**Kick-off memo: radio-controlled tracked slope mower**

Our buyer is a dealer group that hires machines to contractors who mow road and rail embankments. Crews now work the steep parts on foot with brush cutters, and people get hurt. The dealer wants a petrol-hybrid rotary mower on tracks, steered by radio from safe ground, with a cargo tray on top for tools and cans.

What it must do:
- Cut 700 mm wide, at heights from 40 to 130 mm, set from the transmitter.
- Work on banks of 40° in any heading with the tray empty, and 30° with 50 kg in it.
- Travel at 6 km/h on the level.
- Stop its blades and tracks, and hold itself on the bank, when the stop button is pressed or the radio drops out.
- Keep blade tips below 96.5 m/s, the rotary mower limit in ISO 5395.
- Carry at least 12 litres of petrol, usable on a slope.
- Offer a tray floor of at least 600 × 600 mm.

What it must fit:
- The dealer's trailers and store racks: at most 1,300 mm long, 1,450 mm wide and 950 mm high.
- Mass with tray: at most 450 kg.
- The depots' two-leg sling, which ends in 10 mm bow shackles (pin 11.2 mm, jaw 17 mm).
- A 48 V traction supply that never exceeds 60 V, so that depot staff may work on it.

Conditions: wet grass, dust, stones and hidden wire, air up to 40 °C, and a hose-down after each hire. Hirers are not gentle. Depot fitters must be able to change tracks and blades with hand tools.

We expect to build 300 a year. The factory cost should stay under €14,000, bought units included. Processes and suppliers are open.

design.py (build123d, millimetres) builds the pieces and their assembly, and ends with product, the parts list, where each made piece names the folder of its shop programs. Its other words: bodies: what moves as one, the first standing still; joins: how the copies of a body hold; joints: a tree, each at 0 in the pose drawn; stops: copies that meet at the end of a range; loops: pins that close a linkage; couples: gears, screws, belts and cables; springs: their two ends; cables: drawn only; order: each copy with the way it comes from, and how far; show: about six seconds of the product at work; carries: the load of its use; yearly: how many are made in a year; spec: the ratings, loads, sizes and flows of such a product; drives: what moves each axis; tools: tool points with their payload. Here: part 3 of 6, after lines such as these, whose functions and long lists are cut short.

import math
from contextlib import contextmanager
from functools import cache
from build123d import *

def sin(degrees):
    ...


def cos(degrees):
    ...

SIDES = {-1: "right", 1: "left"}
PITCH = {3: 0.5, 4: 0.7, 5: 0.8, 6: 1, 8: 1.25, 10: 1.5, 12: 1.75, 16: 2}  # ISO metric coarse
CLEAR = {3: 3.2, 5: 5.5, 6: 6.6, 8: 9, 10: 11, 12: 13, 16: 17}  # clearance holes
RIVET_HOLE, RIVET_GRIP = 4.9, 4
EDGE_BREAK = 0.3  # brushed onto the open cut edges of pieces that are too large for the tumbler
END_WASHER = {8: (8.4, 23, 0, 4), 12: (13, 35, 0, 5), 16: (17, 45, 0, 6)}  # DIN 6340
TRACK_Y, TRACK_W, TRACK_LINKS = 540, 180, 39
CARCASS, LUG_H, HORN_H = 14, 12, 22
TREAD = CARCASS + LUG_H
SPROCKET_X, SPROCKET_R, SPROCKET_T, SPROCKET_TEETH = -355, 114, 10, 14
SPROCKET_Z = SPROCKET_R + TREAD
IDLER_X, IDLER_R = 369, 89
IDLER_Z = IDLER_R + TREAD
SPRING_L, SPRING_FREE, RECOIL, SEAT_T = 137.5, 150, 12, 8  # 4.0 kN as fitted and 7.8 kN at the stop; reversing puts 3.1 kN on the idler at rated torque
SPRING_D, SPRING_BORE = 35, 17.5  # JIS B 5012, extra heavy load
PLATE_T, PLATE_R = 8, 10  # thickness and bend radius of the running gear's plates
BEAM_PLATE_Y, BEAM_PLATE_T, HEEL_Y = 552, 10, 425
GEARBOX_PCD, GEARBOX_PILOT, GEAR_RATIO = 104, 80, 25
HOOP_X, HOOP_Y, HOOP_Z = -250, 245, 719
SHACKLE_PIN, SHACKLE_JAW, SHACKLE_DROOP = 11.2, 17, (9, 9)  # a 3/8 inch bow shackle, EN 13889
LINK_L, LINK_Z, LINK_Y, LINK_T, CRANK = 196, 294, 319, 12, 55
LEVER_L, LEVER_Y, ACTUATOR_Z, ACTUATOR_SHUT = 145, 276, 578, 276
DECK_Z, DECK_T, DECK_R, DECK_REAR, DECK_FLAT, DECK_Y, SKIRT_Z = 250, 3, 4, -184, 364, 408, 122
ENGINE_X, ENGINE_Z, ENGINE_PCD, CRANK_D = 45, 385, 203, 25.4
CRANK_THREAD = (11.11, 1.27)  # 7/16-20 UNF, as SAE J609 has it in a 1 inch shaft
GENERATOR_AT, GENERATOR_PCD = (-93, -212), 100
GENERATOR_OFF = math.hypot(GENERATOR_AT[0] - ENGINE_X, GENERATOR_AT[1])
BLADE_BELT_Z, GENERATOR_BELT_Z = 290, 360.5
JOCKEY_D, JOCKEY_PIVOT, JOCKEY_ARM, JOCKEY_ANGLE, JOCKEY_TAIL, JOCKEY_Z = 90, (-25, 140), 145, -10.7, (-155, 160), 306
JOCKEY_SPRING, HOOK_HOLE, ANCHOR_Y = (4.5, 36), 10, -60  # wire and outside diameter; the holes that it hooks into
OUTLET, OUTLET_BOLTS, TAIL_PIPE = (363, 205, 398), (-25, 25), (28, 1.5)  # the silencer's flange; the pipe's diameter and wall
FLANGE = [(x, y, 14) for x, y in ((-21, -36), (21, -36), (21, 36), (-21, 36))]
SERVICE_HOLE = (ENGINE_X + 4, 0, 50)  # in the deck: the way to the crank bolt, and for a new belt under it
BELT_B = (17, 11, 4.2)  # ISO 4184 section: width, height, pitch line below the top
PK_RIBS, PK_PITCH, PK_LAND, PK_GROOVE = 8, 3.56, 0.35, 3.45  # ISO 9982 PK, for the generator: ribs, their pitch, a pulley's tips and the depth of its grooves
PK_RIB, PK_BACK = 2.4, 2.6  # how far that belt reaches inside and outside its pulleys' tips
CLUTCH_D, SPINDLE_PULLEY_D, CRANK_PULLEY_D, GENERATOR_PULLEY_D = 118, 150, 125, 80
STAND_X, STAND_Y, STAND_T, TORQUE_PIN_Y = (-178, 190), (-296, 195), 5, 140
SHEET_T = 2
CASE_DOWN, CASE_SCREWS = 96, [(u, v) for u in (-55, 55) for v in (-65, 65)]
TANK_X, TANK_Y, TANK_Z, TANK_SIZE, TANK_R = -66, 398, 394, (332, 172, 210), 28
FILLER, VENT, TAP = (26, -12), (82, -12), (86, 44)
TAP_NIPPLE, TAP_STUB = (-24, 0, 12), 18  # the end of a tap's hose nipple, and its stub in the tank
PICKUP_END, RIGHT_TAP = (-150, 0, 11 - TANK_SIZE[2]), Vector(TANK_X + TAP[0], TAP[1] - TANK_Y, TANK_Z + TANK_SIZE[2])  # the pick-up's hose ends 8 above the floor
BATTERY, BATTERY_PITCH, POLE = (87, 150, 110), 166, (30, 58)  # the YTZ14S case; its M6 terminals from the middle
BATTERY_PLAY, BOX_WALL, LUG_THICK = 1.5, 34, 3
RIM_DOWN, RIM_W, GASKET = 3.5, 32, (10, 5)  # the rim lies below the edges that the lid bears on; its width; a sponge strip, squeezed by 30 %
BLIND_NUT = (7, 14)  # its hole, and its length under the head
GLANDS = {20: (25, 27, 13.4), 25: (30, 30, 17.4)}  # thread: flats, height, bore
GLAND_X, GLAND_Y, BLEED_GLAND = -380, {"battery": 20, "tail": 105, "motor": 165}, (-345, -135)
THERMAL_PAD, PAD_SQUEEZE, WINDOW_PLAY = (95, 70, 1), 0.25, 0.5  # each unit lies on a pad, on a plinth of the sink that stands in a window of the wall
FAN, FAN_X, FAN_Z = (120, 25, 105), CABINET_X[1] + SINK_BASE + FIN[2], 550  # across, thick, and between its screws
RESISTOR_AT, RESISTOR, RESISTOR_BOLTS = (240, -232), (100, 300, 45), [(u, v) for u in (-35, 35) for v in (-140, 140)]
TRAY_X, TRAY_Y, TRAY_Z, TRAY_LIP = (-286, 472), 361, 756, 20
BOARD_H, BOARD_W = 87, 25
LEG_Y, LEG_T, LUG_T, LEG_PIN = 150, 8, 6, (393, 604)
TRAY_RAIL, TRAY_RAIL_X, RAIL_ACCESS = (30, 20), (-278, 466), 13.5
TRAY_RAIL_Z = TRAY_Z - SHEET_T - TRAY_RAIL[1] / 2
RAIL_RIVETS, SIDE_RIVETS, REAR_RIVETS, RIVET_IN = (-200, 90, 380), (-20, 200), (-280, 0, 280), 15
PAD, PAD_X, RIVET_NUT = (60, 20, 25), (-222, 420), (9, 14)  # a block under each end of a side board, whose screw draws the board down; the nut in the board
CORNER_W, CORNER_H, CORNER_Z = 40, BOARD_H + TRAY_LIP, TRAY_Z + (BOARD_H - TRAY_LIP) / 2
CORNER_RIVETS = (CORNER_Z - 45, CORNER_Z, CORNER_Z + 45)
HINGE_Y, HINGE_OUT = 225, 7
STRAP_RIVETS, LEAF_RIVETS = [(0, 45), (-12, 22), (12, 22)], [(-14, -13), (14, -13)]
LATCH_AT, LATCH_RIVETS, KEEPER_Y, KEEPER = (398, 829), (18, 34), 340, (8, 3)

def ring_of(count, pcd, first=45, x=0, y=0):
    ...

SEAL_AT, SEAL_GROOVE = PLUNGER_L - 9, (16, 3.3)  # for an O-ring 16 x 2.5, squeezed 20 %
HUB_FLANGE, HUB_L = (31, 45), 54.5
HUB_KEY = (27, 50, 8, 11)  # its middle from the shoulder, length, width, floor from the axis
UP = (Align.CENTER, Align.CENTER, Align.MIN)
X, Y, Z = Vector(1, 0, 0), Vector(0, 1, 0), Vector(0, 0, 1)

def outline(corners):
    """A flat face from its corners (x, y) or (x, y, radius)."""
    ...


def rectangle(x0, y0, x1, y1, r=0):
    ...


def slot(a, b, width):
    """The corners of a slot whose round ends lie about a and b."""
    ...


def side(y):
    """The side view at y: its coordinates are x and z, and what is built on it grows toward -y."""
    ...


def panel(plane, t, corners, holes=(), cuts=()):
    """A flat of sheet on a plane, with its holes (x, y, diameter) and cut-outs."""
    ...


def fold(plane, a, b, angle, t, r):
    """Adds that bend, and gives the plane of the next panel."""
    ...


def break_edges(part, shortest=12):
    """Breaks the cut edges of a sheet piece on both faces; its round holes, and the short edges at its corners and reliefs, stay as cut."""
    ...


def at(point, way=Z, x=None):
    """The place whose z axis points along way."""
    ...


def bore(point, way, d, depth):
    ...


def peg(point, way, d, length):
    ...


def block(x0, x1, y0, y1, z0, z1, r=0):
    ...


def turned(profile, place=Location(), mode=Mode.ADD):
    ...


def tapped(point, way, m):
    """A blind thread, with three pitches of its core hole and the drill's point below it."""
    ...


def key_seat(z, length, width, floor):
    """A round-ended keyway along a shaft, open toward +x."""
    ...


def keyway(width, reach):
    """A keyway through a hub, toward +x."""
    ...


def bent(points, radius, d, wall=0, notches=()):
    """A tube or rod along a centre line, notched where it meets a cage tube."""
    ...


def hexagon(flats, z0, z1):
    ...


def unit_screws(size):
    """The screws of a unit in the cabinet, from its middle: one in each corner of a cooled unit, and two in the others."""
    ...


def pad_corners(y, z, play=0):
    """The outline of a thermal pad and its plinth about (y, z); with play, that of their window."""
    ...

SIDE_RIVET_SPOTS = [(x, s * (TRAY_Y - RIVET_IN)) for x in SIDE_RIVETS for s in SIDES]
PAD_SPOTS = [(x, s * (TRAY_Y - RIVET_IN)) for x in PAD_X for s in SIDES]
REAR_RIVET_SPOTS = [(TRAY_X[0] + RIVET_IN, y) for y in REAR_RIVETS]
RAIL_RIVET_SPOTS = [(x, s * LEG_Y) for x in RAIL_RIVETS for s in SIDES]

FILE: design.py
# The boards' extruded section about its middle, across and upward: two chambers, walls of 2
PLANK = rectangle(-BOARD_W / 2, -BOARD_H / 2, BOARD_W / 2, BOARD_H / 2, 1.5)
PLANK_ROOMS = [rectangle(2 - BOARD_W / 2, s * 11 + 10 * (1 - s), BOARD_W / 2 - 2, s * (BOARD_H / 2 - 2), 1) for s in SIDES]
PLANK_Z = TRAY_Z + BOARD_H / 2
SIDE_BOARD_X = (TRAY_X[0] + SHEET_T, TRAY_X[1] - BOARD_W - 1)
FRONT_HALF = TRAY_Y - 2

@cache
def make_tray_floor(brushed=True):
    t, top = SHEET_T, Plane.XY.offset(TRAY_Z - SHEET_T)
    x0, x1, half = TRAY_X[0] + 2 * t, TRAY_X[1] - 2 * t, TRAY_Y - 2 * t
    corners = [(x0, -half), (x0, half), (x1, half), (x1, -half)]
    with BuildPart() as floor:
        panel(top, t, corners, [*[(*p, RIVET_HOLE) for p in SIDE_RIVET_SPOTS + REAR_RIVET_SPOTS + RAIL_RIVET_SPOTS], *[(*p, 11) for p in PAD_SPOTS]])
        for a, b in zip(corners, corners[1:] + corners[:1]):
            a, b = Vector(a), Vector(b)
            gap = (b - a).normalized() * 1.5
            lip = fold(top, tuple(a + gap)[:2], tuple(b - gap)[:2], -90, t, t)
            panel(lip, t, rectangle(0, 0, (b - a).length - 3, TRAY_LIP - 2 * t))
        for s in SIDES:
            for u, v in LEAF_RIVETS:
                bore((TRAY_X[1], s * HINGE_Y + u, TRAY_Z + v), -X, RIVET_HOLE, t)
            bore((TRAY_X[0] + CORNER_W - 12, s * TRAY_Y, CORNER_RIVETS[0]), -s * Y, RIVET_HOLE, t)
            bore((TRAY_X[0], s * (TRAY_Y - CORNER_W + 2), CORNER_RIVETS[0]), X, RIVET_HOLE, t)
        if brushed:
            break_edges(floor.part)
    return floor.part


def plank(plane, length):
    panel(plane, length, PLANK, cuts=PLANK_ROOMS)


def side_board_holes():
    """Where the right board is drilled through one wall: (point, way, diameter)."""
    outer, low = -BOARD_W / 2, -BOARD_H / 2
    under = [((x, outer + RIVET_IN, low), Z, d) for places, d in ((SIDE_RIVETS, RIVET_HOLE), (PAD_X, RIVET_NUT[0])) for x in places]
    beside = [(TRAY_X[0] + CORNER_W - 12, z) for z in CORNER_RIVETS[1:]] + [(LATCH_AT[0] + u, LATCH_AT[1]) for u in LATCH_RIVETS]
    return under + [((x, outer, z - PLANK_Z), Y, RIVET_HOLE) for x, z in beside]


def rear_board_holes():
    outer, low = -BOARD_W / 2, -BOARD_H / 2
    return [((outer + RIVET_IN, y, low), Z) for y in REAR_RIVETS] + [((outer, s * (TRAY_Y - CORNER_W + 2), z - PLANK_Z), X) for s in SIDES for z in CORNER_RIVETS[1:]]


def drop_front_holes():
    holes = [(s * HINGE_Y + u, TRAY_Z + v) for s in SIDES for u, v in STRAP_RIVETS] + [(s * KEEPER_Y, LATCH_AT[1]) for s in SIDES]
    return [((BOARD_W / 2, y, z - PLANK_Z - 1), -X) for y, z in holes]


@cache
def make_side_board_right():
    with BuildPart() as board:
        plank(Plane.YZ.offset(SIDE_BOARD_X[0]), SIDE_BOARD_X[1] - SIDE_BOARD_X[0])
        chamfer([edge for end in board.faces().filter_by(Plane.YZ) for edge in end.edges()], EDGE_BREAK)
        for point, way, d in side_board_holes():
            bore(point, way, d, 3)
    return board.part


@cache
def make_side_board_left():
    return mirror(make_side_board_right(), about=Plane.XZ)


@cache
def make_rear_board():
    with BuildPart() as board:
        plank(side(TRAY_Y - BOARD_W), 2 * (TRAY_Y - BOARD_W))
        for point, way in rear_board_holes():
            bore(point, way, RIVET_HOLE, 3)
    return board.part


@cache
def make_drop_front():
    with BuildPart() as board:
        plank(side(FRONT_HALF), 2 * FRONT_HALF)
        for point, way in drop_front_holes():
            bore(point, way, RIVET_HOLE, 3)
    return board.part


@cache
def make_tray_corner():
    t, face, half = SHEET_T, side(0), CORNER_H / 2
    reach, rivets = CORNER_W + 10, [z - CORNER_Z for z in CORNER_RIVETS]
    with BuildPart() as corner:
        panel(face, t, [(t, -half), (CORNER_W, -half, 2), (CORNER_W, half, 2), (t, half)], [(CORNER_W - 12, z, RIVET_HOLE) for z in rivets])
        back = fold(face, (t, -half), (t, half), -90, t, t)
        panel(back, t, [(0, 0), (CORNER_H, 0), (CORNER_H, reach - t, 2), (0, reach - t, 2)], [(half + z, CORNER_W - 2 - t, RIVET_HOLE) for z in rivets])
    return corner.part


@cache
def make_tray_pad():
    with BuildPart() as pad:
        Box(*PAD)
        Hole(CLEAR[6] / 2)
    return pad.part


@cache
def make_tray_rail_right():
    w, h = TRAY_RAIL
    with BuildPart() as rail:
        panel(Plane.YZ.offset(TRAY_RAIL_X[0]), TRAY_RAIL_X[1] - TRAY_RAIL_X[0], rectangle(-w / 2, -h / 2, w / 2, h / 2, 3), cuts=[rectangle(2 - w / 2, 2 - h / 2, w / 2 - 2, h / 2 - 2, 1)])
        for x in RAIL_RIVETS:
            bore((x, 0, h / 2), -Z, RIVET_HOLE, 3)
        for s, d in zip(SIDES, (CLEAR[8], RAIL_ACCESS)):  # the screw's head passes one wall and clamps the other
            bore((HOOP_X, 0, 0), s * Y, d, w)
    return rail.part


@cache
def make_tray_rail_left():
    return mirror(make_tray_rail_right(), about=Plane.XZ)


@cache
def make_tray_leg():
    top = TRAY_RAIL_Z - TRAY_RAIL[1] / 2 - LEG_PIN[1]
    with BuildPart() as leg:  # the toe stops on the top rail with the tray tipped up 75 degrees, 16 past its balance
        panel(side(0), LEG_T, [(-4, top), (-4, 30, 20), (-14, 12, 12), (-14, -6, 12), (0, -26, 4), (13, -8, 12), (70, 82, 12), (70, top)], [(0, 0, 10.5)], [[(21, 108, 5), (21, 32, 4), (48, 82, 8), (48, 108, 5)]])
    return leg.part


# ---------------------------------------------------------------- bought units


def track_places():
    """A place for each half pitch round the track's inner face, from the sprocket's rearmost tooth: x runs along the track, z points out of it."""
    dx, dz = IDLER_X - SPROCKET_X, IDLER_Z - SPROCKET_Z
    slope = 2 * math.degrees(math.atan2(-dz, dx))
    arcs = lambda cord: [math.radians(90 + slope) * (SPROCKET_R + cord), dx, math.radians(180 - slope) * (IDLER_R + cord), dx, math.pi / 2 * (SPROCKET_R + cord)]
    share = SPROCKET_TEETH / TRACK_LINKS
    cord = (share * sum(arcs(0)) - 2 * math.pi * SPROCKET_R) / (2 * math.pi * (1 - share))  # the steel cords lie where both pitches agree
    parts, places = arcs(cord), []
    for k in range(2 * TRACK_LINKS):
        run, part = k * sum(parts) / (2 * TRACK_LINKS), 0
        while run > parts[part]:
            run, part = run - parts[part], part + 1
        x, z, r = (SPROCKET_X, SPROCKET_Z, SPROCKET_R) if part in (0, 1, 4) else (IDLER_X, IDLER_Z, IDLER_R)
        angle = (-90, slope, slope, 180, 180)[part] + (0 if part % 2 else math.degrees(run / (r + cord)))
        places.append(Pos(x, 0, z) * Rot(0, angle, 0) * Pos(run * (part % 2), 0, r))
    return places


@cache
def make_track():
    half, places = TRACK_W / 2, track_places()
    tooth = lambda u, foot, tip, z0, z1: [(u - foot / 2, z0), (u + foot / 2, z0), (u + tip / 2, z1), (u - tip / 2, z1)]
    with BuildPart() as bar:  # one pitch of tread: a stepped bar on each side, and two guide horns
        for s in SIDES:
            for y0, y1, u, foot in ((10, 34, 0, 28), (34, 66, 6 * s, 36), (66, half, 0, 30)):
                panel(side(max(s * y0, s * y1)), y1 - y0, tooth(u, foot, 9, CARCASS - 3, TREAD))
            panel(side(max(s * 10, s * 22)), 12, tooth(0, 26, 10, 2, -HORN_H))
    with BuildPart() as track:
        with BuildSketch(side(0)):
            for grow, mode in ((CARCASS, Mode.ADD), (0, Mode.SUBTRACT)):
                ends = [(SPROCKET_X, SPROCKET_Z, SPROCKET_R + grow), (IDLER_X, IDLER_Z, IDLER_R + grow)]
                add(Face(belt_line(*ends)), mode=mode)
        extrude(amount=half, both=True)
        with Locations(*places[::2]):
            Box(28, 16, 3 * CARCASS, mode=Mode.SUBTRACT)  # the windows that the sprocket's teeth enter
        with Locations(*places[1::2]):
            add(bar.part)
    return track.part


def belt_line(*circles):
    """A closed line round circles (x, y, radius), anticlockwise."""
    pairs = [(Vector(a[:2]), a[2], Vector(b[:2]), b[2]) for a, b in zip(circles, circles[1:] + circles[:1])]
    outs = [(b - a).normalized().rotate(Axis.Z, -math.degrees(math.acos((ra - rb) / (b - a).length))) for a, ra, b, rb in pairs]
    edges = []
    for (a, ra, b, rb), out, then in zip(pairs, outs, outs[1:] + outs[:1]):
        edges += [Edge.make_line(a + out * ra, b + out * rb), Edge.make_three_point_arc(b + out * rb, b + (then - out).cross(Z).normalized() * rb, b + then * rb)]
    return Wire(edges)


@cache
def make_v_belt(section, *pulleys):
    """An endless belt round pulleys (x, y, pitch diameter), which follow each other anticlockwise."""
    width, height, up = section
    low, pitch_line = width / 2 - height * math.tan(math.radians(20)), belt_line(*[(x, y, d / 2) for x, y, d in pulleys])
    along = pitch_line.tangent_at(0)
    with BuildPart() as belt:
        with BuildSketch(Plane(pitch_line.position_at(0), along.cross(Z), along)):
            add(outline([(up, -width / 2), (up, width / 2), (up - height, low), (up - height, -low)]))
        sweep(path=pitch_line)
    return belt.part


def v_rim(section, d, z):
    """The corners of a pulley's rim, upward, with its 40 degree groove."""
    width, height, up = section
    top, low, deep = d + 2 * up, width / 2 - (height + 3) * math.tan(math.radians(20)), 2 * (height + 3)
    return [(top, z - width / 2 - 2.5), (top, z - width / 2), (top - deep, z - low), (top - deep, z + low), (top, z + width / 2), (top, z + width / 2 + 2.5)]


@cache
def make_pulley(section, d, z, shaft, z0, z1, key):
    rim = v_rim(section, d, z)
    with BuildPart() as pulley:
        web = [(rim[2][0] - 12, rim[-1][1]), (rim[2][0] - 14, z + 4), (shaft + 15, z + 4)]
        below = [(shaft + 15, z0), (shaft + 15, rim[0][1])] if z0 < rim[0][1] else []
        turned([(shaft, z0, -0.5), *below, *rim, *web, (shaft + 15, z1), (shaft, z1, -0.5)])
        keyway(*key)
    return pulley.part


def pk_ribs(depth):
    """The corners (outward, up) of a row of 40 degree ribs or grooves, from a pulley's tips and the belt's middle."""
    top = (PK_PITCH - PK_LAND) / 2
    low = top - depth * math.tan(math.radians(20))
    return [(u, (k - (PK_RIBS - 1) / 2) * PK_PITCH + v) for k in range(PK_RIBS) for u, v in ((0, -top), (-depth, -low), (-depth, low), (0, top))]


@cache
def make_generator_belt():
    half, tips = PK_RIBS * PK_PITCH / 2, belt_line((0, 0, CRANK_PULLEY_D / 2), (GENERATOR_OFF, 0, GENERATOR_PULLEY_D / 2))
    along = tips.tangent_at(0)
    with BuildPart() as belt:  # the generator's slide sets it to 280 N a run
        with BuildSketch(Plane(tips.position_at(0), along.cross(Z), along)):
            add(outline([(PK_BACK, half), (PK_BACK, -half), (0, -half), *pk_ribs(PK_RIB), (0, half)]))
        sweep(path=tips)
    return belt.part


@cache
def make_ribbed_pulley(d, shaft, z0, z1, key):
    top, web, hub = 2 * GENERATOR_BELT_Z - z0, z0 + 8, shaft + 15
    grooves = [(d + 2 * u, GENERATOR_BELT_Z + v) for u, v in pk_ribs(PK_GROOVE)]
    with BuildPart() as pulley:
        turned([(shaft, z0, -0.5), (d, z0), *grooves, (d, top), (d - 18, top), (d - 22, web), (hub, web), (hub, z1), (shaft, z1, -0.5)])
        keyway(*key)
    return pulley.part


JOCKEY_BOSS = (24, 282)  # the bearing's inner ring: across, and its lower face


@cache
def make_jockey_pulley():
    rim = v_rim(BELT_B, JOCKEY_D, BLADE_BELT_Z)
    with BuildPart() as pulley:  # with its bearing's outer ring and balls
        turned([(JOCKEY_BOSS[0] + 0.2, 284), (44, 284), (50, rim[0][1]), *rim, (50, rim[-1][1]), (44, 296), (JOCKEY_BOSS[0] + 0.2, 296)])
    return pulley.part


def hook_reach(t):
    """From the middle of a hole in a plate t thick to the middle of a spring's eye that pulls on it."""
    wire, outside = JOCKEY_SPRING
    return HOOK_HOLE / 2 + math.sqrt((outside / 2 - wire) ** 2 - (t / 2) ** 2)


JOCKEY_EYES = (JOCKEY_TAIL[1] - hook_reach(PLATE_T), ANCHOR_Y + hook_reach(STAND_T))


@cache
def make_jockey_spring():
    (wire, outside), length = JOCKEY_SPRING, JOCKEY_EYES[0] - JOCKEY_EYES[1]
    r = (outside - wire) / 2
    with BuildPart() as spring:  # pulled from 158 to 210 between its eyes: 385 N. The coils are drawn as their envelope
        turned([(outside - 2 * wire, 2 * wire), (outside, 2 * wire), (outside, length - 2 * wire), (outside - 2 * wire, length - 2 * wire)])
        for z, turn in ((0, 0), (length, 90)):
            with Locations(Pos(0, 0, z) * Rot(0, 0, turn) * Rot(90, 0, 0)):
                Torus(r, wire / 2)
    return spring.part


# The gear motor lies along z, its flange on z = 0 and its shaft toward +z
GEARBOX_L, MOTOR_L, BRAKE_L, SHAFT_SHOULDER = 122, 165, 43, 65
MOTOR_TAIL = -GEARBOX_L - MOTOR_L
MOTOR_PLUG, TAIL_PLUG = (-84, HEEL_Y - GLAND_Y["motor"]), (-78, HEEL_Y - GLAND_Y["tail"])  # behind the axis, and in from the flange


@cache
def make_gearbox_housing():
    with BuildPart() as housing:
        turned([(35.2, 58), (GEARBOX_PILOT, 58, -3), (GEARBOX_PILOT, 0), (128, 0, -2), (128, 12 - GEARBOX_L), (100, 12 - GEARBOX_L), (100, -30), (35.2, -30)])
        panel(Plane.XY.offset(-GEARBOX_L), 12, rectangle(-65, -65, 65, 65, 12), [(0, 0, 40.4)])
        for x, y in ring_of(4, GEARBOX_PCD):
            bore((x, y, 0), -Z, 10, 24)
    return housing.part


@cache
def make_gearbox_output():
    end = SHAFT_SHOULDER + HUB_L - 1
    with BuildPart() as output:
        turned([(0, -70), (42, -70), (42, -100), (96, -100), (96, -30.3), (35, -30.3), (35, SHAFT_SHOULDER), (29.98, SHAFT_SHOULDER), (29.98, end, -1), (0, end)])
        tapped((0, 0, end), -Z, 12)
        key_seat(SHAFT_SHOULDER + HUB_KEY[0], *HUB_KEY[1:])
    return output.part


@cache
def make_gearbox_sun():
    with BuildPart() as sun:
        turned([(0, -72), (40, -72, -1), (40, 1 - GEARBOX_L), (22, 1 - GEARBOX_L), (22, -90), (0, -90)])
    return sun.part


@cache
def make_motor_stator():
    with BuildPart() as stator:
        block(-65, 65, -65, 65, MOTOR_TAIL, -GEARBOX_L, 22)
        for k in range(4):
            with Locations(Rot(0, 0, 90 * k) * Pos(0, 65, -GEARBOX_L - 70)):
                with GridLocations(16, 0, 5, 1):
                    Box(7, 10, 90, mode=Mode.SUBTRACT)  # between the cooling ribs
        block(MOTOR_PLUG[0] - 14, -60, -30, 30, -MOTOR_PLUG[1] - 18, -MOTOR_PLUG[1] + 18, 4)  # terminal box
        bore((0, 0, MOTOR_TAIL), Z, 22.2, MOTOR_L)
        bore((0, 0, MOTOR_TAIL + 22), Z, 71, MOTOR_L - 44)
    return stator.part


@cache
def make_motor_rotor():
    with BuildPart() as rotor:
        tail = MOTOR_TAIL - BRAKE_L - 2
        turned([(0, tail), (19, tail), (19, MOTOR_TAIL), (22, MOTOR_TAIL), (22, MOTOR_TAIL + 22.3), (70, MOTOR_TAIL + 22.3), (70, -GEARBOX_L - 22.3), (22, -GEARBOX_L - 22.3), (22, -90), (0, -90)])
    return rotor.part


@cache
def make_brake_body():
    with BuildPart() as body:
        turned([(103, MOTOR_TAIL), (103, MOTOR_TAIL - BRAKE_L, -2), (34, MOTOR_TAIL - BRAKE_L), (34, MOTOR_TAIL - 7.4), (80, MOTOR_TAIL - 7.4), (80, MOTOR_TAIL)])
    return body.part


@cache
def make_brake_disc():
    with BuildPart() as disc:
        turned([(19, MOTOR_TAIL - 0.2), (77, MOTOR_TAIL - 0.2), (77, MOTOR_TAIL - 7.2), (30, MOTOR_TAIL - 7.2), (30, MOTOR_TAIL - 20), (19, MOTOR_TAIL - 20)])
    return disc.part


@cache
def make_encoder():
    face = MOTOR_TAIL - BRAKE_L
    with BuildPart() as encoder:
        turned([(24, face), (50, face), (50, face - 14, -1), (0, face - 14), (0, face - 3), (24, face - 3)])
    return encoder.part


@cache
def make_tail_cover():
    end = MOTOR_TAIL - BRAKE_L - 24
    with BuildPart() as cover:
        turned([(112, MOTOR_TAIL), (118, MOTOR_TAIL), (118, end, 8), (0, end), (0, end + 3), (112, end + 3, 5)])
        block(TAIL_PLUG[0] - 12, -57, -18, 18, -TAIL_PLUG[1] - 16, -TAIL_PLUG[1] + 16, 3)  # sockets of brake and encoder
    return cover.part


# The engine stands on z = 0, its crankshaft on the z axis and its cylinders toward +x
V_HALF, CRANKCASE_H, CRANK_END, CRANK_SHOULDER, CRANK_KEY = 40, 205, -107, -7, 6.35
FILTER_AT, FILTER_INLET = (150, -250, 160), 8


@cache
def make_engine_block():
    with BuildPart() as engine:
        block(-130, 130, -125, 125, 0, CRANKCASE_H, 60)
        for s in SIDES:
            barrel = Plane(Z * 125, Vector(-sin(s * V_HALF), cos(V_HALF), 0), (cos(V_HALF), sin(s * V_HALF), 0))
            panel(barrel.offset(90), 150, rectangle(-45, -48, 45, 48, 30))
            for k in range(7):
                panel(barrel.offset(152 + 12 * k), 4, rectangle(-57, -64, 57, 64, 16))  # cooling fins
            panel(barrel.offset(238), 20, rectangle(-52, -58, 52, 58, 10))  # head
            panel(barrel.offset(258), 20, rectangle(-42, -46, 42, 46, 16))  # rocker cover
        block(168, 186, -196, -140, 170, 290, 4)  # inlet flange, manifold and carburettor
        peg((186, -168, 270), X, 38, 62)
        peg((248, -168, 270), X, 24, 26)
        peg((272, -150, 268), -Y, 36, 34)
        block(250, 282, -180, -150, 226, 262, 4)
        for x in (206, 232):
            peg((x, -168, 225), Z, 10, 40)
        bore((0, 0, 0), Z, 35.2, CRANKCASE_H)
        bore((0, 0, 30), Z, 150, CRANKCASE_H - 60)
        for x, y in ring_of(4, ENGINE_PCD):
            bore((x, y, 0), Z, 10, 26)
    return engine.part


@cache
def make_crankshaft():
    with BuildPart() as crank:  # SAE J609: 1 inch, with a 1/4 inch key
        turned([(0, CRANK_END), (CRANK_D - 0.02, CRANK_END, -1), (CRANK_D - 0.02, CRANK_SHOULDER), (35, CRANK_SHOULDER), (35, 30.3), (130, 30.3), (130, 60), (35, 60), (35, 145), (130, 145), (130, CRANKCASE_H - 30.3),
                (35, CRANKCASE_H - 30.3), (35, CRANKCASE_H + 10), (220, CRANKCASE_H + 10), (220, CRANKCASE_H + 60), (0, CRANKCASE_H + 60)])
        bore((0, 0, CRANK_END), Z, CRANK_THREAD[0], 32)
        key_seat(-57, 80, CRANK_KEY, 9.2)
    return crank.part


@cache
def make_engine_shroud():
    with BuildPart() as shroud:
        with BuildSketch(Plane.XY.offset(CRANKCASE_H)):
            add(outline([(-160, -148, 130), (166, -148, 20), (166, -120, 5), (250, -110, 40), (250, 190, 60), (-160, 160, 130)]))
        extrude(amount=100)
        fillet(shroud.edges().group_by(Axis.Z)[-1], 4)
        turned([(0, 300), (270, 300), (260, 326, 8), (0, 330)])  # fan guard
        bore((0, 0, CRANKCASE_H), Z, 240, 90)
        with Locations((0, 0, 330)):
            with PolarLocations(85, 20):
                Box(60, 8, 14, mode=Mode.SUBTRACT)
    return shroud.part


@cache
def make_air_box():
    with BuildPart() as box:
        block(-30, 92, -215, -148, 215, 275, 6)
        block(92, 160, -222, -148, 215, 290, 6)
        block(60, 120, -200, -148, 215, 262)
    return box.part


SILENCER = at((OUTLET[0] - ENGINE_X, 90, 75), Y)


@cache
def make_silencer():
    with BuildPart() as silencer:
        turned([(0, -150), (96, -150, 12), (96, 150, 12), (0, 150)], SILENCER)
        peg((130, 0, 60), X, 34, 160)
        mouth = Vector(OUTLET) - Vector(ENGINE_X, 0, ENGINE_Z)
        peg(mouth, Z, 32, 20)
        panel(Plane(mouth), PLATE_T, FLANGE, [(0, y, 6) for y in OUTLET_BOLTS])
        bore(mouth, Z, TAIL_PIPE[0] - 2 * TAIL_PIPE[1], 40)
    return silencer.part


@cache
def make_heat_guard():
    with BuildPart() as guard:  # between the silencer and the hood
        revolve(SILENCER * Rot(0, 0, -140) * (Plane.XZ * outline([(48, -132), (58, -132), (58, 132), (48, 132), (48, 131), (57, 131), (57, -131), (48, -131)])), Axis.Z.located(SILENCER), 180)
    return guard.part


@cache
def make_starter():
    with BuildPart() as starter:
        turned([(0, 65), (72, 65, 6), (72, CRANKCASE_H), (0, CRANKCASE_H)], Pos(-20, 162, 0))
        block(-45, 5, 125, 150, 150, CRANKCASE_H)
    return starter.part


@cache
def make_fuel_filter():
    with BuildPart() as filter_:
        turned([(0, 8), (40, 8, 6), (40, 48, 4), (0, 48)], Pos(FILTER_AT))
        for s in SIDES:
            peg(Vector(FILTER_AT) + X * s * FILTER_INLET, Z, 8, 8)
            bore(Vector(FILTER_AT) + X * s * FILTER_INLET, Z, 5, 20)
        block(FILTER_AT[0] - 10, FILTER_AT[0] + 6, FILTER_AT[1], -205, 200, 215)
    return filter_.part


CLUTCH_Z = (277, 345)


@cache
def make_clutch_rotor():
    with BuildPart() as rotor:  # hub, armature and pulley in one, as when engaged
        rim = v_rim(BELT_B, CLUTCH_D, BLADE_BELT_Z)
        turned([(CRANK_D, CLUTCH_Z[0]), (44, CLUTCH_Z[0]), (44, rim[0][1]), *rim, (80, rim[-1][1]), (80, 304), (148, 304), (148, 322), (40, 322), (40, 342.3), (50, 342.3), (50, CLUTCH_Z[1]), (CRANK_D, CLUTCH_Z[1])])
        keyway(CRANK_KEY, 15.7)
    return rotor.part


@cache
def make_clutch_field():
    with BuildPart() as field:
        turned([(40.2, 322.3), (136, 322.3), (136, 342, 3), (40.2, 342)])
        panel(Plane.XY.offset(338), 4, [(-30, 50), (30, 50), (16, TORQUE_PIN_Y + 13, 8), (-16, TORQUE_PIN_Y + 13, 8)], cuts=[slot((0, TORQUE_PIN_Y - 3), (0, TORQUE_PIN_Y + 3), 8.6)])
    return field.part


GENERATOR_H, GENERATOR_END, GENERATOR_SHOULDER, GENERATOR_KEY = 150, -47, -20, -34


@cache
def make_generator_stator():
    with BuildPart() as stator:
        turned([(22.2, 0), (140, 0, -3), (140, GENERATOR_H, 10), (0, GENERATOR_H), (0, 125), (91, 125), (91, 24), (22.2, 24)])
        with Locations((0, 0, 75)):
            with PolarLocations(70, 24):
                Box(12, 7, 100, mode=Mode.SUBTRACT)
        for x, y in ring_of(4, GENERATOR_PCD):
            bore((x, y, 0), Z, 8, 20)
    return stator.part


@cache
def make_generator_rotor():
    with BuildPart() as rotor:
        turned([(0, GENERATOR_END), (18.98, GENERATOR_END, -1), (18.98, GENERATOR_SHOULDER), (22, GENERATOR_SHOULDER), (22, 24.3), (90, 24.3), (90, 124.7), (0, 124.7)])
        bore((0, 0, GENERATOR_END), Z, 8, 22)
        key_seat(GENERATOR_KEY, 20, 6, 6)
    return rotor.part


# The actuator hangs from its rear pin at the origin and points along +z
ACTUATOR_EYE, ACTUATOR_L = 28, ACTUATOR_Z - LINK_Z


def clevis(z, way):
    peg((0, -ACTUATOR_EYE / 2, z), Y, ACTUATOR_EYE, ACTUATOR_EYE)
    block(-ACTUATOR_EYE / 2, ACTUATOR_EYE / 2, -ACTUATOR_EYE / 2, ACTUATOR_EYE / 2, *sorted((z, z + way * 36)))
    with Locations((0, 0, z)):
        Box(2 * ACTUATOR_EYE, LUG_T + 0.6, 64 if way < 0 else 34, mode=Mode.SUBTRACT)
    bore((0, -ACTUATOR_EYE, z), Y, 10.2, 2 * ACTUATOR_EYE)


@cache
def make_actuator_body():
    with BuildPart() as body:
        clevis(0, 1)
        panel(Plane.XY.offset(20), 45, slot((0, 0), (46, 0), 52))  # gearbox
        turned([(0, 65), (42, 65), (42, 160, 3), (0, 160)], Pos(46, 0, 0))  # motor
        turned([(25.3, 65), (38, 65), (38, 222), (41, 222), (41, ACTUATOR_SHUT - 40), (25.3, ACTUATOR_SHUT - 40)])
    return body.part


@cache
def make_actuator_rod():
    with BuildPart() as rod:
        clevis(ACTUATOR_L, -1)
        peg((0, 0, 66 + ACTUATOR_L - ACTUATOR_SHUT), Z, 25, ACTUATOR_SHUT - 66 - 35)
    return rod.part


@cache
def make_tension_spring():
    with BuildPart() as spring:  # a coil of flat wire, drawn as its envelope
        turned([(SPRING_BORE, 0), (SPRING_D, 0), (SPRING_D, SPRING_L), (SPRING_BORE, SPRING_L)])
    return spring.part


@cache
def make_plunger_seal():
    with BuildPart() as seal:
        Torus(SEAL_GROOVE[0] / 2 + 1.25, 1.25)
    return seal.part


@cache
def make_grease_valve():
    with BuildPart() as valve:  # its nipple points back along the beam; one turn of the hexagon lets the grease out
        turned([(0, -8), (10, -8, -0.6), (10, 0), (0, 0)])
        extrude(*hexagon(14, 0, 12))
        peg((0, 0, 12), Z, 10, 11)
        turned([(0, 0), (4.8, 0), (4.8, 10), (6.5, 11), (6.5, 13), (4, 15), (0, 15)], at((0, 0, 18), -X))
    return valve.part


@cache
def make_tank_right():
    with BuildPart() as tank:
        Box(*TANK_SIZE, align=UP)
        fillet(tank.edges().filter_by(Axis.X), TANK_R)
        fillet(tank.faces().filter_by(Axis.X).edges(), 12)
        with BuildPart(mode=Mode.SUBTRACT) as room:
            with Locations((0, 0, 3)):
                Box(*[v - 6 for v in TANK_SIZE], align=UP)
            fillet(room.edges().filter_by(Axis.X), TANK_R - 3)
            fillet(room.faces().filter_by(Axis.X).edges(), 9)
        peg((*FILLER, TANK_SIZE[2] - 1), Z, 52, 45)
        bore((*FILLER, TANK_SIZE[2] - 5), Z, 44, 60)
        for spot in (VENT, TAP):
            bore((*spot, TANK_SIZE[2] - 5), Z, 8, 10)
    return tank.part


@cache
def make_tank_left():
    return mirror(make_tank_right(), about=Plane.XZ)


@cache
def make_tank_cap():
    with BuildPart() as cap:
        turned([(52, 26), (76, 26), (72, 52, 6), (0, 54), (0, 44), (52, 44)])
        with Locations((0, 0, 44)):
            with PolarLocations(41, 8):
                Cylinder(7, 24, mode=Mode.SUBTRACT)
    return cap.part


@cache
def make_tank_vent():
    with BuildPart() as vent:
        turned([(0, 0), (36, 0), (36, 12, 3), (22, 14), (14, 30, 4), (0, 30)])
    return vent.part


@cache
def make_fuel_tap():
    with BuildPart() as tap:
        turned([(0, -TAP_STUB), (8, -TAP_STUB), (8, 0), (26, 0), (26, 6, 2), (12, 6), (12, 18), (20, 18), (20, 23, 2), (0, 23)])
        peg(TAP_NIPPLE, X, 8, -TAP_NIPPLE[0])
        bore(TAP_NIPPLE, X, 5, -TAP_NIPPLE[0])
        bore((0, 0, -TAP_STUB), Z, 5, TAP_NIPPLE[2] + 3 + TAP_STUB)
    return tap.part


@cache
def make_fuel_pickup():
    with BuildPart() as pickup:  # a limp hose with a brass strainer, which rolls with the fuel into whichever corner is lowest
        bent([(0, 0, -TAP_STUB), (0, 0, PICKUP_END[2]), PICKUP_END], 50, 8, 1.5)
        turned([(5, 0), (16, 0, 3), (16, 34, 3), (5, 34)], at(PICKUP_END, -X))
    return pickup.part


@cache
def make_document_case():
    shape = lambda w, h, r: [(-w, -h, 14), (w, -h, 14), (w, h, r), (-w, h, r)]
    with BuildPart() as case:
        for z, w, h, r in ((0, 88, 108, 46), (28, 88, 108, 46), (58, 70, 98, 40)):
            with BuildSketch(Plane.XY.offset(z)):
                add(outline(shape(w, h, r)))
        loft(ruled=True)
        fillet(case.edges().group_by(Axis.Z)[-1], 8)
        with BuildSketch(Plane.XY.offset(18)):  # the lid's seam
            add(outline(shape(90, 110, 48)))
            add(outline(shape(86.5, 106.5, 44.5)), mode=Mode.SUBTRACT)
        extrude(amount=1.5, mode=Mode.SUBTRACT)
        for depth, size, v in ((1, (50, 46), 20), (2.5, (34, 30), 28)):
            with BuildSketch(Plane.XY.offset(58)):
                with Locations((0, v)):
                    Ellipse(*size)
            extrude(amount=-depth, mode=Mode.SUBTRACT)
        for s in SIDES:  # the lid's two clips
            block(s * 36 - 12, s * 36 + 12, -112, -102, 8, 40, 2)
        panel(Plane.XY.offset(20), 12, [(-20, 104), (20, 104), (7, 117, 4), (-7, 117, 4)])  # its finger tab
        for u, v in CASE_SCREWS:
            bore((u, v, 0), Z, 5, 12)
    return case.part


@cache
def make_battery():
    with BuildPart() as battery:
        Box(*BATTERY, align=UP)
        fillet(battery.edges().filter_by(Axis.Z), 4)
        for s in SIDES:
            with Locations((POLE[0] + 2, s * (POLE[1] + 4), BATTERY[2] - 12)):
                Box(28, 32, 12, align=UP, mode=Mode.SUBTRACT)
            with Locations((POLE[0], s * POLE[1], BATTERY[2] - 12)):
                Box(14, 14, 12, align=UP)
            bore((POLE[0], s * POLE[1], BATTERY[2]), -Z, 6, 10)
    return battery.part


@cache
def make_brake_resistor():
    w, l, h = RESISTOR
    with BuildPart() as resistor:
        panel(Plane.XY, SHEET_T, rectangle(-w / 2, -l / 2, w / 2, l / 2, 3), [(*p, CLEAR[6]) for p in RESISTOR_BOLTS])
        panel(side(l / 2 - 22), l - 44, rectangle(-w / 2, 0, w / 2, h))
        with Locations((0, 0, h)):
            with GridLocations(12, 0, 7, 1):
                Box(6, l, 10, mode=Mode.SUBTRACT)
    return resistor.part


@cache
def make_fan():
    across, thick, pitch = FAN
    with BuildPart() as fan:  # frame, motor and finger guard; the blades are left out
        panel(Plane.XY, thick, rectangle(-across / 2, -across / 2, across / 2, across / 2, 6), [(0, 0, across - 5), *[(u * pitch / 2, v * pitch / 2, 4.4) for u in SIDES for v in SIDES]])
        peg((0, 0, 3), Z, 45, thick - 3)
        with BuildSketch(Plane.XY.offset(thick - 2)):
            for r in (52, 44, 36, 29):
                Circle(r)
                Circle(r - 2, mode=Mode.SUBTRACT)
            with PolarLocations(0, 2, 0, 180):
                Rectangle(across - 2, 4)
        extrude(amount=2)
    return fan.part


@cache
def make_thermal_pad():
    with BuildPart() as pad:  # drawn at its free thickness
        panel(Plane.XY, THERMAL_PAD[2], pad_corners(0, 0))
    return pad.part


@cache
def make_unit(size):
    """A cased unit in the cabinet, its back on z = 0."""
    with BuildPart() as unit:
        Box(*size, align=UP)
        fillet(unit.edges().filter_by(Axis.Z), 4)
        chamfer(unit.edges().group_by(Axis.Z)[-1], 2)
        for u, v in unit_screws(size):
            bore((u, v, 0), Z, 5, 12)
    return unit.part


@cache
def make_panel_body(d, head, below):
    """A button, lamp or aerial that a nut holds in a panel whose front is z = 0."""
    with BuildPart() as body:
        turned([(0, -below), (d, -below), (d, 0), (head[0], 0), (head[0], head[1], head[2]), (0, head[1])])
    return body.part

@cache
def make_panel_nut(d):
    with BuildPart() as nut:
        extrude(*hexagon(d + 6, -SHEET_T - 5, -SHEET_T))
        Hole(d / 2)
    return nut.part


@cache
def make_stop_head():
    with BuildPart() as head:
        turned([(0, 11), (18, 11), (18, 20), (40, 20, 1.5), (40, 39, 9), (0, 39)])
    return head.part


GLAND_THREAD = 8  # behind the panel's outer face


@cache
def make_cable_gland(m):
    flats, height, way = GLANDS[m]
    with BuildPart() as gland:  # body, seal and dome nut in one
        turned([(0, -GLAND_THREAD), (m, -GLAND_THREAD, -0.7), (m, 0), (flats - 1, 0), (flats - 1, height, 4.5), (0, height)])
        for z0, z1 in ((1, 6.5), (7.5, height - 10)):
            extrude(*hexagon(flats, z0, z1))
        Hole(way / 2)
    return gland.part


@cache
def make_gland_nut(m):
    with BuildPart() as nut:
        extrude(*hexagon(m + 6, -GLAND_THREAD, -SHEET_T))
        Hole(m / 2)
    return nut.part


# What is bolted to a battery's terminal has its eye at the origin and reaches toward +y
LINK_SPAN, LUG_END, FUSE_TOP = BATTERY_PITCH - 2 * POLE[1], (0, 32, 5.5), (0, 25, 20)


def tongue(length, eyes=1):
    panel(Plane.XY, LUG_THICK, slot((0, 0), (0, length), 16), [(0, k * length, 6.5) for k in range(eyes)])


@cache
def make_battery_link():
    with BuildPart() as link:
        tongue(LINK_SPAN, 2)
    return link.part


@cache
def make_cable_lug():
    with BuildPart() as lug:
        tongue(10)
        peg(LUG_END, -Y, 2 * LUG_END[2] - 0.2, 20)
    return lug.part


@cache
def make_pole_fuse():
    with BuildPart() as fuse:
        tongue(10)
        block(-12, 12, FUSE_TOP[1] - 12, FUSE_TOP[1] + 12, 0, FUSE_TOP[2], 3)
    return fuse.part


@cache
def make_pole_boot():
    with BuildPart() as boot:  # 3 % under the flange of the bolt that it covers
        turned([(13.8, 0), (21, 0), (21, 10, 3), (0, 10), (0, 7), (13.8, 7)])
    return boot.part


@cache
def make_deck_plug():
    d = SERVICE_HOLE[2]
    with BuildPart() as plug:
        turned([(0, 2), (d + 6, 2, -0.8), (d + 6, 0), (d, 0), (d, -DECK_T), (d + 6, -DECK_T), (d + 6, -DECK_T - 2, -0.8), (0, -DECK_T - 2)])
    return plug.part


# A hinge of the drop front: its pin is the y axis, and the tray's front lies at x = -HINGE_OUT
@cache
def make_hinge_leaf():
    with BuildPart() as leaf:
        panel(Plane.YZ.offset(-HINGE_OUT), SHEET_T, [(-33, -1), (-33, -24, 5), (33, -24, 5), (33, -1)], [(*p, RIVET_HOLE) for p in LEAF_RIVETS])
        for s in SIDES:
            peg((0, s * 33, 0), -s * Y, 11, 14)
            block(-HINGE_OUT, 0, s * 33, s * 19, -5, -1)
        peg((0, -33, 0), Y, 5, 66)
    return leaf.part


@cache
def make_hinge_strap():
    with BuildPart() as strap:
        panel(Plane.YZ.offset(-HINGE_OUT), SHEET_T, [(-18.5, 1), (18.5, 1), (18.5, 7), (31, 7), (21, 59, 7), (-21, 59, 7), (-31, 7), (-18.5, 7)], [(*p, RIVET_HOLE) for p in STRAP_RIVETS])
        peg((0, -18.5, 0), Y, 9.6, 37)
        block(-HINGE_OUT, 0, -18.5, 18.5, 1, 4.5)
        bore((0, -20, 0), Y, 5.2, 40)
    return strap.part


# A corner latch: its pin is the z axis, and the board lies at y = LATCH_OUT
LATCH_OUT, LATCH_REACH = 8, TRAY_X[1] - LATCH_AT[0]


@cache
def make_latch_base():
    with BuildPart() as base:
        panel(side(LATCH_OUT), SHEET_T, rectangle(-8, -10, 42, 10, 3), [(u, 0, RIVET_HOLE) for u in LATCH_RIVETS])
        for z in (-10, 7.5):
            panel(Plane.XY.offset(z), 2.5, [(-5, LATCH_OUT - 1), (-5, -5, 4), (5, -5, 4), (5, LATCH_OUT - 1)])
        peg((0, 0, -10), Z, 4, 20)
    return base.part


@cache
def make_latch_lever():
    keeper = TRAY_Y + LATCH_OUT - KEEPER_Y
    with BuildPart() as lever:
        panel(Plane.XY.offset(-7), 14, [(0, -1), (LATCH_REACH + 3, -1, 4), (LATCH_REACH + 3, 12), (LATCH_REACH, 12), (LATCH_REACH, 2, 1), (0, 2)])
        panel(Plane.YZ.offset(LATCH_REACH), 3, rectangle(10, -9, keeper + 16, 9, 2), cuts=[rectangle(keeper - 6, -5, keeper + 12, 5, 1)])  # its window goes over the keeper
        peg((0, 0, -7), Z, 9, 14)
        bore((0, 0, -8), Z, 4.2, 16)
    return lever.part


@cache
def make_latch_keeper():
    with BuildPart() as keeper:
        Box(KEEPER[0], *KEEPER, align=UP)
        turned([(0, 0), (4.8, 0), (4.8, -SHEET_T), (7, -SHEET_T - 1.5), (5.2, -SHEET_T - 4.8), (0, -SHEET_T - 4.8)])
    return keeper.part


@cache
def make_board_plug():
    with BuildPart() as plug:
        panel(Plane.XY, 2, PLANK)
        for room in PLANK_ROOMS:
            panel(Plane.XY.offset(-12), 12, room)
    return plug.part


# A bow shackle lies along x, its pin on the y axis
SHACKLE_HALF, SHACKLE_BOW = SHACKLE_JAW / 2 + 5, (40, 21)


@cache
def make_shackle_bow():
    reach, r = SHACKLE_BOW
    with BuildPart() as bow:
        with Locations((reach, 0, 0)):
            Torus(r, 5, major_angle=290, rotation=(0, 0, -145), align=None)
        for s in SIDES:
            peg((0, s * (SHACKLE_HALF - 5), 0), s * Y, 23, 10)
            panel(Plane.XY.offset(-4), 8, [(5, s * (SHACKLE_HALF - 4.5)), (reach - r * cos(40) + 3, s * (r * sin(40) - 3)), (reach - r * cos(42) - 1, s * (r * sin(42) + 3)), (5, s * (SHACKLE_HALF + 4.5))])
        bore((0, -30, 0), Y, SHACKLE_PIN, 60)
    return bow.part


@cache
def make_shackle_pin():
    with BuildPart() as pin:
        turned([(0, -SHACKLE_HALF - 6), (SHACKLE_PIN, -SHACKLE_HALF - 6, -1), (SHACKLE_PIN, SHACKLE_HALF + 5), (18, SHACKLE_HALF + 5), (18, SHACKLE_HALF + 12, 3), (0, SHACKLE_HALF + 12)], at((0, 0, 0), -Y))
    return pin.part


# ---------------------------------------------------------------- standard parts

FLANGE_BOLT = {6: (10, 6.6, 14.2, 1.1), 8: (13, 8.1, 18, 1.2), 10: (15, 9.2, 22.3, 1.5), 12: (16, 11.5, 26.6, 1.8)}  # DIN 6921: flats, height, flange, its edge
FLANGE_NUT = {8: (13, 8, 17.9, 1.2), 10: (15, 10, 21.8, 1.5)}  # DIN 6923
BUTTON = {5: (9.5, 2.75, 3), 6: (10.5, 3.3, 4)}  # ISO 7380: head, height, socket


def shank(m, length):
    turned([(0, -length), (m, -length, -0.6), (m, 0), (0, 0)])


def hex_head(flats, height):
    extrude(*hexagon(flats, 0, height))
    turned([(0, -1), (2 * flats, -1), (2 * flats, height - 0.3 * flats), (flats * 0.96, height), (0, height)], mode=Mode.INTERSECT)


def flanged_head(flats, height, flange, edge):
    hex_head(flats, height)
    turned([(0, 0), (flange, 0), (flange, edge), (flats - 1, edge + 0.22 * (flange - flats)), (0, edge + 0.22 * (flange - flats))])


@cache
def make_flange_bolt(m, length):
    with BuildPart() as bolt:
        flanged_head(*FLANGE_BOLT[m])
        shank(m, length)
    return bolt.part


@cache
def make_flange_nut(m):
    with BuildPart() as nut:
        flanged_head(*FLANGE_NUT[m])
        Hole(m / 2)
    return nut.part


@cache
def make_hex_bolt(m, length, flats, height):
    with BuildPart() as bolt:
        hex_head(flats, height)
        shank(m, length)
    return bolt.part


@cache
def make_nut(m, flats, height, collar=0):
    with BuildPart() as nut:
        hex_head(flats, height)
        if collar:
            turned([(0, height), (0.94 * flats, height), (0.8 * flats, height + collar), (0, height + collar)])
        Hole(m / 2)
    return nut.part


@cache
def make_dome_nut():
    with BuildPart() as nut:
        hex_head(10, 4.8)
        turned([(0, 4.8), (9.5, 4.8), (9.5, 12, 4.5), (0, 12)])
        bore((0, 0, 0), Z, 6, 7.2)
    return nut.part


@cache
def make_button_screw(m, length):
    head, height, socket = BUTTON[m]
    with BuildPart() as screw:
        turned([(0, 0), (head, 0), (head, 0.15 * height), (0.85 * head, 0.55 * height), (0.45 * head, height), (0, height)])
        shank(m, length)
        extrude(*hexagon(socket, 0.4 * height, height), mode=Mode.SUBTRACT)
    return screw.part


@cache
def make_socket_screw(m, length, head, height, socket):
    with BuildPart() as screw:
        turned([(0, 0), (head, 0), (head, height, -m / 10), (0, height)])
        shank(m, length)
        extrude(*hexagon(socket, 0.45 * height, height), mode=Mode.SUBTRACT)
    return screw.part


@cache
def make_pan_screw():
    with BuildPart() as screw:
        turned([(0, 0), (5.6, 0), (5.6, 2.4, 1.2), (0, 2.4)])
        shank(3, 6)
    return screw.part


@cache
def make_ring(inside, outside, z0, z1):
    with BuildPart() as ring:
        turned([(inside, z0), (outside, z0), (outside, z1), (inside, z1)])
    return ring.part


@cache
def make_bearing_ring(size, outer):
    """A ring of a sealed ball bearing; the outer one carries the balls and seals."""
    bore_d, outside, width = size
    land = bore_d + 0.35 * (outside - bore_d)
    track = [(d + 0.2 * outer, z) for d, z in ((land, 0), (land, 0.3 * width), (land - 3, width / 2), (land, 0.7 * width), (land, width))]
    with BuildPart() as ring:
        turned([*track, (outside if outer else bore_d, width, -0.6), (outside if outer else bore_d, 0, -0.6)])
    return ring.part


@cache
def make_pin(d, length):
    with BuildPart() as pin:
        turned([(0, 0), (d, 0), (d, length, -d / 10), (0, length)])
    return pin.part


@cache
def make_clinch_nut(m, neck, body, height):
    with BuildPart() as nut:
        turned([(m, -0.9), (neck, -0.9), (neck, 0), (body, 0), (body, height), (m, height)])
    return nut.part


@cache
def make_blind_nut():
    d, length = BLIND_NUT
    with BuildPart() as nut:
        turned([(5.2, RIM_DOWN), (10, RIM_DOWN), (10, 0), (d, 0), (d, -SHEET_T), (d + 2, -SHEET_T - 1.5), (d, -SHEET_T - 3), (d, -length, -1), (0, -length), (0, 2 - length), (5, 2 - length), (5, -4), (5.2, -4)])
    return nut.part


@cache
def make_bush(inside, outside, length, flange, t):
    with BuildPart() as bush:
        turned([(inside, t - length), (outside, t - length, -0.6), (outside, 0), (flange, 0), (flange, t), (inside, t, -0.6)])
    return bush.part


@cache
def make_circlip(inside, outside, t):
    with BuildPart() as clip:
        turned([(inside, 0), (outside, 0), (outside, t), (inside, t)])
        keyway(0.2 * inside, outside)
    return clip.part


@cache
def make_spring_pin(length):
    with BuildPart() as pin:
        turned([(6, 0), (10, 0, -1), (10, length, -1), (6, length)])
        keyway(1.2, 10)
    return pin.part


@cache
def make_key(width, height, length):
    with BuildPart() as key:
        with BuildSketch(Plane.YZ):
            SlotOverall(length, width, rotation=90)
        extrude(amount=height)
    return key.part


@cache
def make_rivet():
    with BuildPart() as rivet:
        turned([(3, 2), (7, 1.6), (10, 0.7), (10, 0), (4.8, 0), (4.8, -RIVET_GRIP), (7, -RIVET_GRIP - 1.5), (5.2, -RIVET_GRIP - 4.8), (0, -RIVET_GRIP - 4.8), (0, 0.6), (3, 0.6)])
    return rivet.part


@cache
def make_rivet_nut():
    d, length = RIVET_NUT
    with BuildPart() as nut:
        turned([(6, -0.5), (d + 1.5, -0.5), (d + 1.5, 0), (d, 0), (d, SHEET_T), (d + 2.5, SHEET_T + 1.5), (d, SHEET_T + 3), (d, length), (6, length)])
    return nut.part


# ---------------------------------------------------------------- parts list

BLUE, DECK_GREY, HOOD_GREY, BLACK, ZINC, ANODISED = "#1660b4 paint", "#666867 paint", "#7d8080 paint", "#1d1d1f paint", "zinc steel", "#c9cbcc aluminium"
S235, S355, DC01, C45, WEAR = "mild steel S235", "structural steel S355", "steel DC01", "steel C45", "wear steel 450 HB"
MADE = {  # material and finish: pieces
    (S355, BLUE): ["Bumper", "Rear rail", "Top rail", "Hoop", "Front post right", "Front post left", "Rear post right", "Rear post left", "Tie hook", "Side plate right", "Side plate left",
                   "Track beam", "Bogie lug", "Bogie pin", "Stop pin", "Beam plate", "Track slider", "Carrier rib"],
    (S235, BLUE): ["Post cap", "Pivot doubler", "Box tab", "Cabinet tab", "Hood tab", "Tray lug", "Hoop tab", "Hoop plate", "Lifting lug", "Actuator lug", "Tank arm", "Resistor shelf",
                   "Beam heel right", "Beam heel left", "Heel gusset", "Heel rib", "Track carrier", "Beam lug"],
    (S235, BLACK): ["Lift link", "Cross tube", "Lift lever", "Tie rod", "Battery box", "Battery frame", "Battery clamp", "Tray rail right", "Tray rail left", "Tray leg", "Engine stand", "Wrap ring",
                    "Motor guard", "Guard end", "Rear cover", "Generator plate", "Jockey arm"],
    (S355, BLACK): ["Bogie arm", "Bogie stop", "Pivot boss", "Blade hub", "Blade carrier", "Keel foot", "Guide keel"],
    (WEAR, BLACK): ["Sprocket", "Blade"],
    ("structural steel S500MC", BLUE): ["Link hanger"],
    (S355, ZINC): ["Tension slide", "Spring seat", "Idler axle", "Idler cap", "Bearing spacer"],
    (C45, ZINC): ["Sprocket hub", "Roller axle", "Pivot pin", "Spindle", "Blade bush", "Tension plunger", "Link sleeve"],
    (S235, ZINC): ["Flap rod", "Curtain strip"],
    (S235, DECK_GREY): ["Deck shell", "Deck ear", "Deck wing", "Deck doubler", "Rod lug", "Baffle", "Deck bracket right", "Deck bracket left"],
    (DC01, DECK_GREY): ["Flap", "Belt cover", "Tank shelf", "Tank strap", "Tank guard right", "Tank guard left"],
    (DC01, HOOD_GREY): ["Hood"],
    (S235, "#242426 paint"): ["Tail pipe", "Pipe flange"],  # heat-resistant silicone paint
    (DC01, "#2c2e30 paint"): ["Cabinet", "Cabinet cheek right", "Cabinet cheek left", "Cabinet rim"],
    (DC01, "#b4b7b8 paint"): ["Cabinet lid"],
    ("cast iron", "#77787a paint"): ["Idler wheel"],
    ("PA6", "#f1f1ec plastic"): ["Roller"],
    ("rubber NR", "black rubber"): ["Rear curtain"],
    ("aluminium 6061-T6", "aluminium"): ["Spindle housing"],
    ("aluminium 5052-H32", ANODISED): ["Tray floor", "Tray corner"],
    ("aluminium 6063-T6", ANODISED): ["Side board right", "Side board left", "Rear board", "Drop front", "Tray pad"],
    ("aluminium 6063-T6", "#202022 aluminium"): ["Heat sink"],
    ("FR4", "green plastic"): ["Safety board"],
}
PIECES = {name: {"folder": name.lower().replace(" ", "_"), "material": material, "finish": finish} for (material, finish), names in MADE.items() for name in names}
PIECES["Tension spring"] = {"bought": "die spring JIS B 5012, extra heavy load (brown), 35 outside, 17.5 inside, 150 free length, 320 N/mm, greatest deflection 30", "material": "spring steel", "finish": "#6b4226 paint", "grams": 580}


def buy(name, sold_as, material=None, finish=None, grams=None, threads=(), **more):
    words = {"material": material, "finish": finish, "grams": grams, "threads": list(threads), **more}
    PIECES[name] = {"bought": sold_as, **{word: value for word, value in words.items() if value}}


def thread(m, start, end, male=False, pitch=None):
    return {"male": male, "d": m, "pitch": pitch or PITCH[m], "from": list(start), "to": list(end)}


def tapped_holes(m, spots, z0, z1):
    return [thread(m, (x, y, z0), (x, y, z1)) for x, y in spots]


for m, lengths in {6: (10, 16), 8: (12, 16, 20, 25, 50), 10: (16, 20, 25, 30, 35, 40, 45), 12: (30,)}.items():
    for length in lengths:
        buy(f"Bolt M{m}x{length}", f"hex flange bolt M{m} x {length}, class 8.8, zinc plated, DIN 6921, with locking patch", "steel", ZINC, round(0.0062 * m * m * (length + 2.4 * m)), [thread(m, (0, 0, 0), (0, 0, -length), True)])
for m in FLANGE_NUT:
    buy(f"Nut M{m}", f"serrated flange nut M{m}, class 8, zinc plated, DIN 6923", "steel", ZINC, round(0.011 * m**3), [thread(m, (0, 0, 0), (0, 0, m))])
for name, sold_as in {"Lock nut M10": "ISO7040 M10", "Thin nut M10": "ISO4035 M10", "Clamp bolt": "ISO4017 M6x130",
                      **{f"Screw M5x{length}": f"ISO7380 M5x{length}" for length in (10, 16, 20)}, "Fan screw": "ISO4762 M4x65",
                      "Hood screw": "ISO7380 M6x10", "Rail screw": "ISO4762 M8x12", "Board screw": "ISO7045 M3x6", "Dome nut": "DIN1587 M6", "Guard stud": "STUD M6x10",
                      "Carrier screw": "ISO4017 M10x25", "Pad screw": "ISO4762 M6x40", "Clinch nut M6": "CLINCH M6", "Standoff": "STANDOFF M3x8"}.items():
    buy(name, sold_as)
for ring, small, large in (("inner", 32, 60), ("outer", 74, 140)):
    buy(f"Wheel bearing {ring}", "ball bearing 6204-2RS, 20 x 47 x 14", "bearing steel 100Cr6", "steel", small)
    buy(f"Spindle bearing {ring}", "ball bearing 6206-2RS, 30 x 62 x 16", "bearing steel 100Cr6", "steel", large)
for m, grams in ((8, 11), (12, 32), (16, 62)):
    buy(f"End washer M{m}", f"heavy hardened washer DIN 6340 M{m}, {END_WASHER[m][1]} x {END_WASHER[m][3]}", C45, ZINC, grams)
buy("Washer M16", "large washer ISO7093 M16, 50 x 3", "steel", ZINC, 41)
buy("Blade bolt", "hex bolt M16 x 25, class 10.9, ISO 4017, with locking patch", "steel", ZINC, 75, [thread(16, (0, 0, 0), (0, 0, -25), True)])
buy("Crank bolt", "hex bolt 7/16-20 UNF x 1 1/4 inch, grade 8, with locking patch", "steel", ZINC, 35, [thread(CRANK_THREAD[0], (0, 0, 0), (0, 0, -31.75), True, CRANK_THREAD[1])])
buy("Crank washer", "hardened clutch washer for a 7/16 inch bolt, 35 x 5", C45, ZINC, 33)
buy("Clinch nut M10", "self-clinching nut M10, hole 14", "steel", ZINC, 8, [thread(10, (0, 0, -0.9), (0, 0, 6.7))])
buy("Pivot bush", "flanged plain bush 20 x 23 x 16.5, flange 30, plastic", "acetal (POM)", "dark grey plastic", 3)
buy("Pivot shim", "shim ring 20 x 28 x 2, stainless A2, DIN 988; thickness chosen at assembly", "stainless steel 304", "steel", 4.7)
buy("Link bush", "flanged plain bush 18 x 20 x 12, flange 26, plastic", "acetal (POM)", "dark grey plastic", 1.5)
buy("Pin circlip", "circlip DIN 471 for a 20 mm shaft, 1.2 thick", "spring steel", "blackened steel", 1.3)
buy("Wheel circlip", "bore circlip DIN 472 47 x 1.75, groove 49.5 x 1.85", "spring steel", "blackened steel", 6, flexible=True)
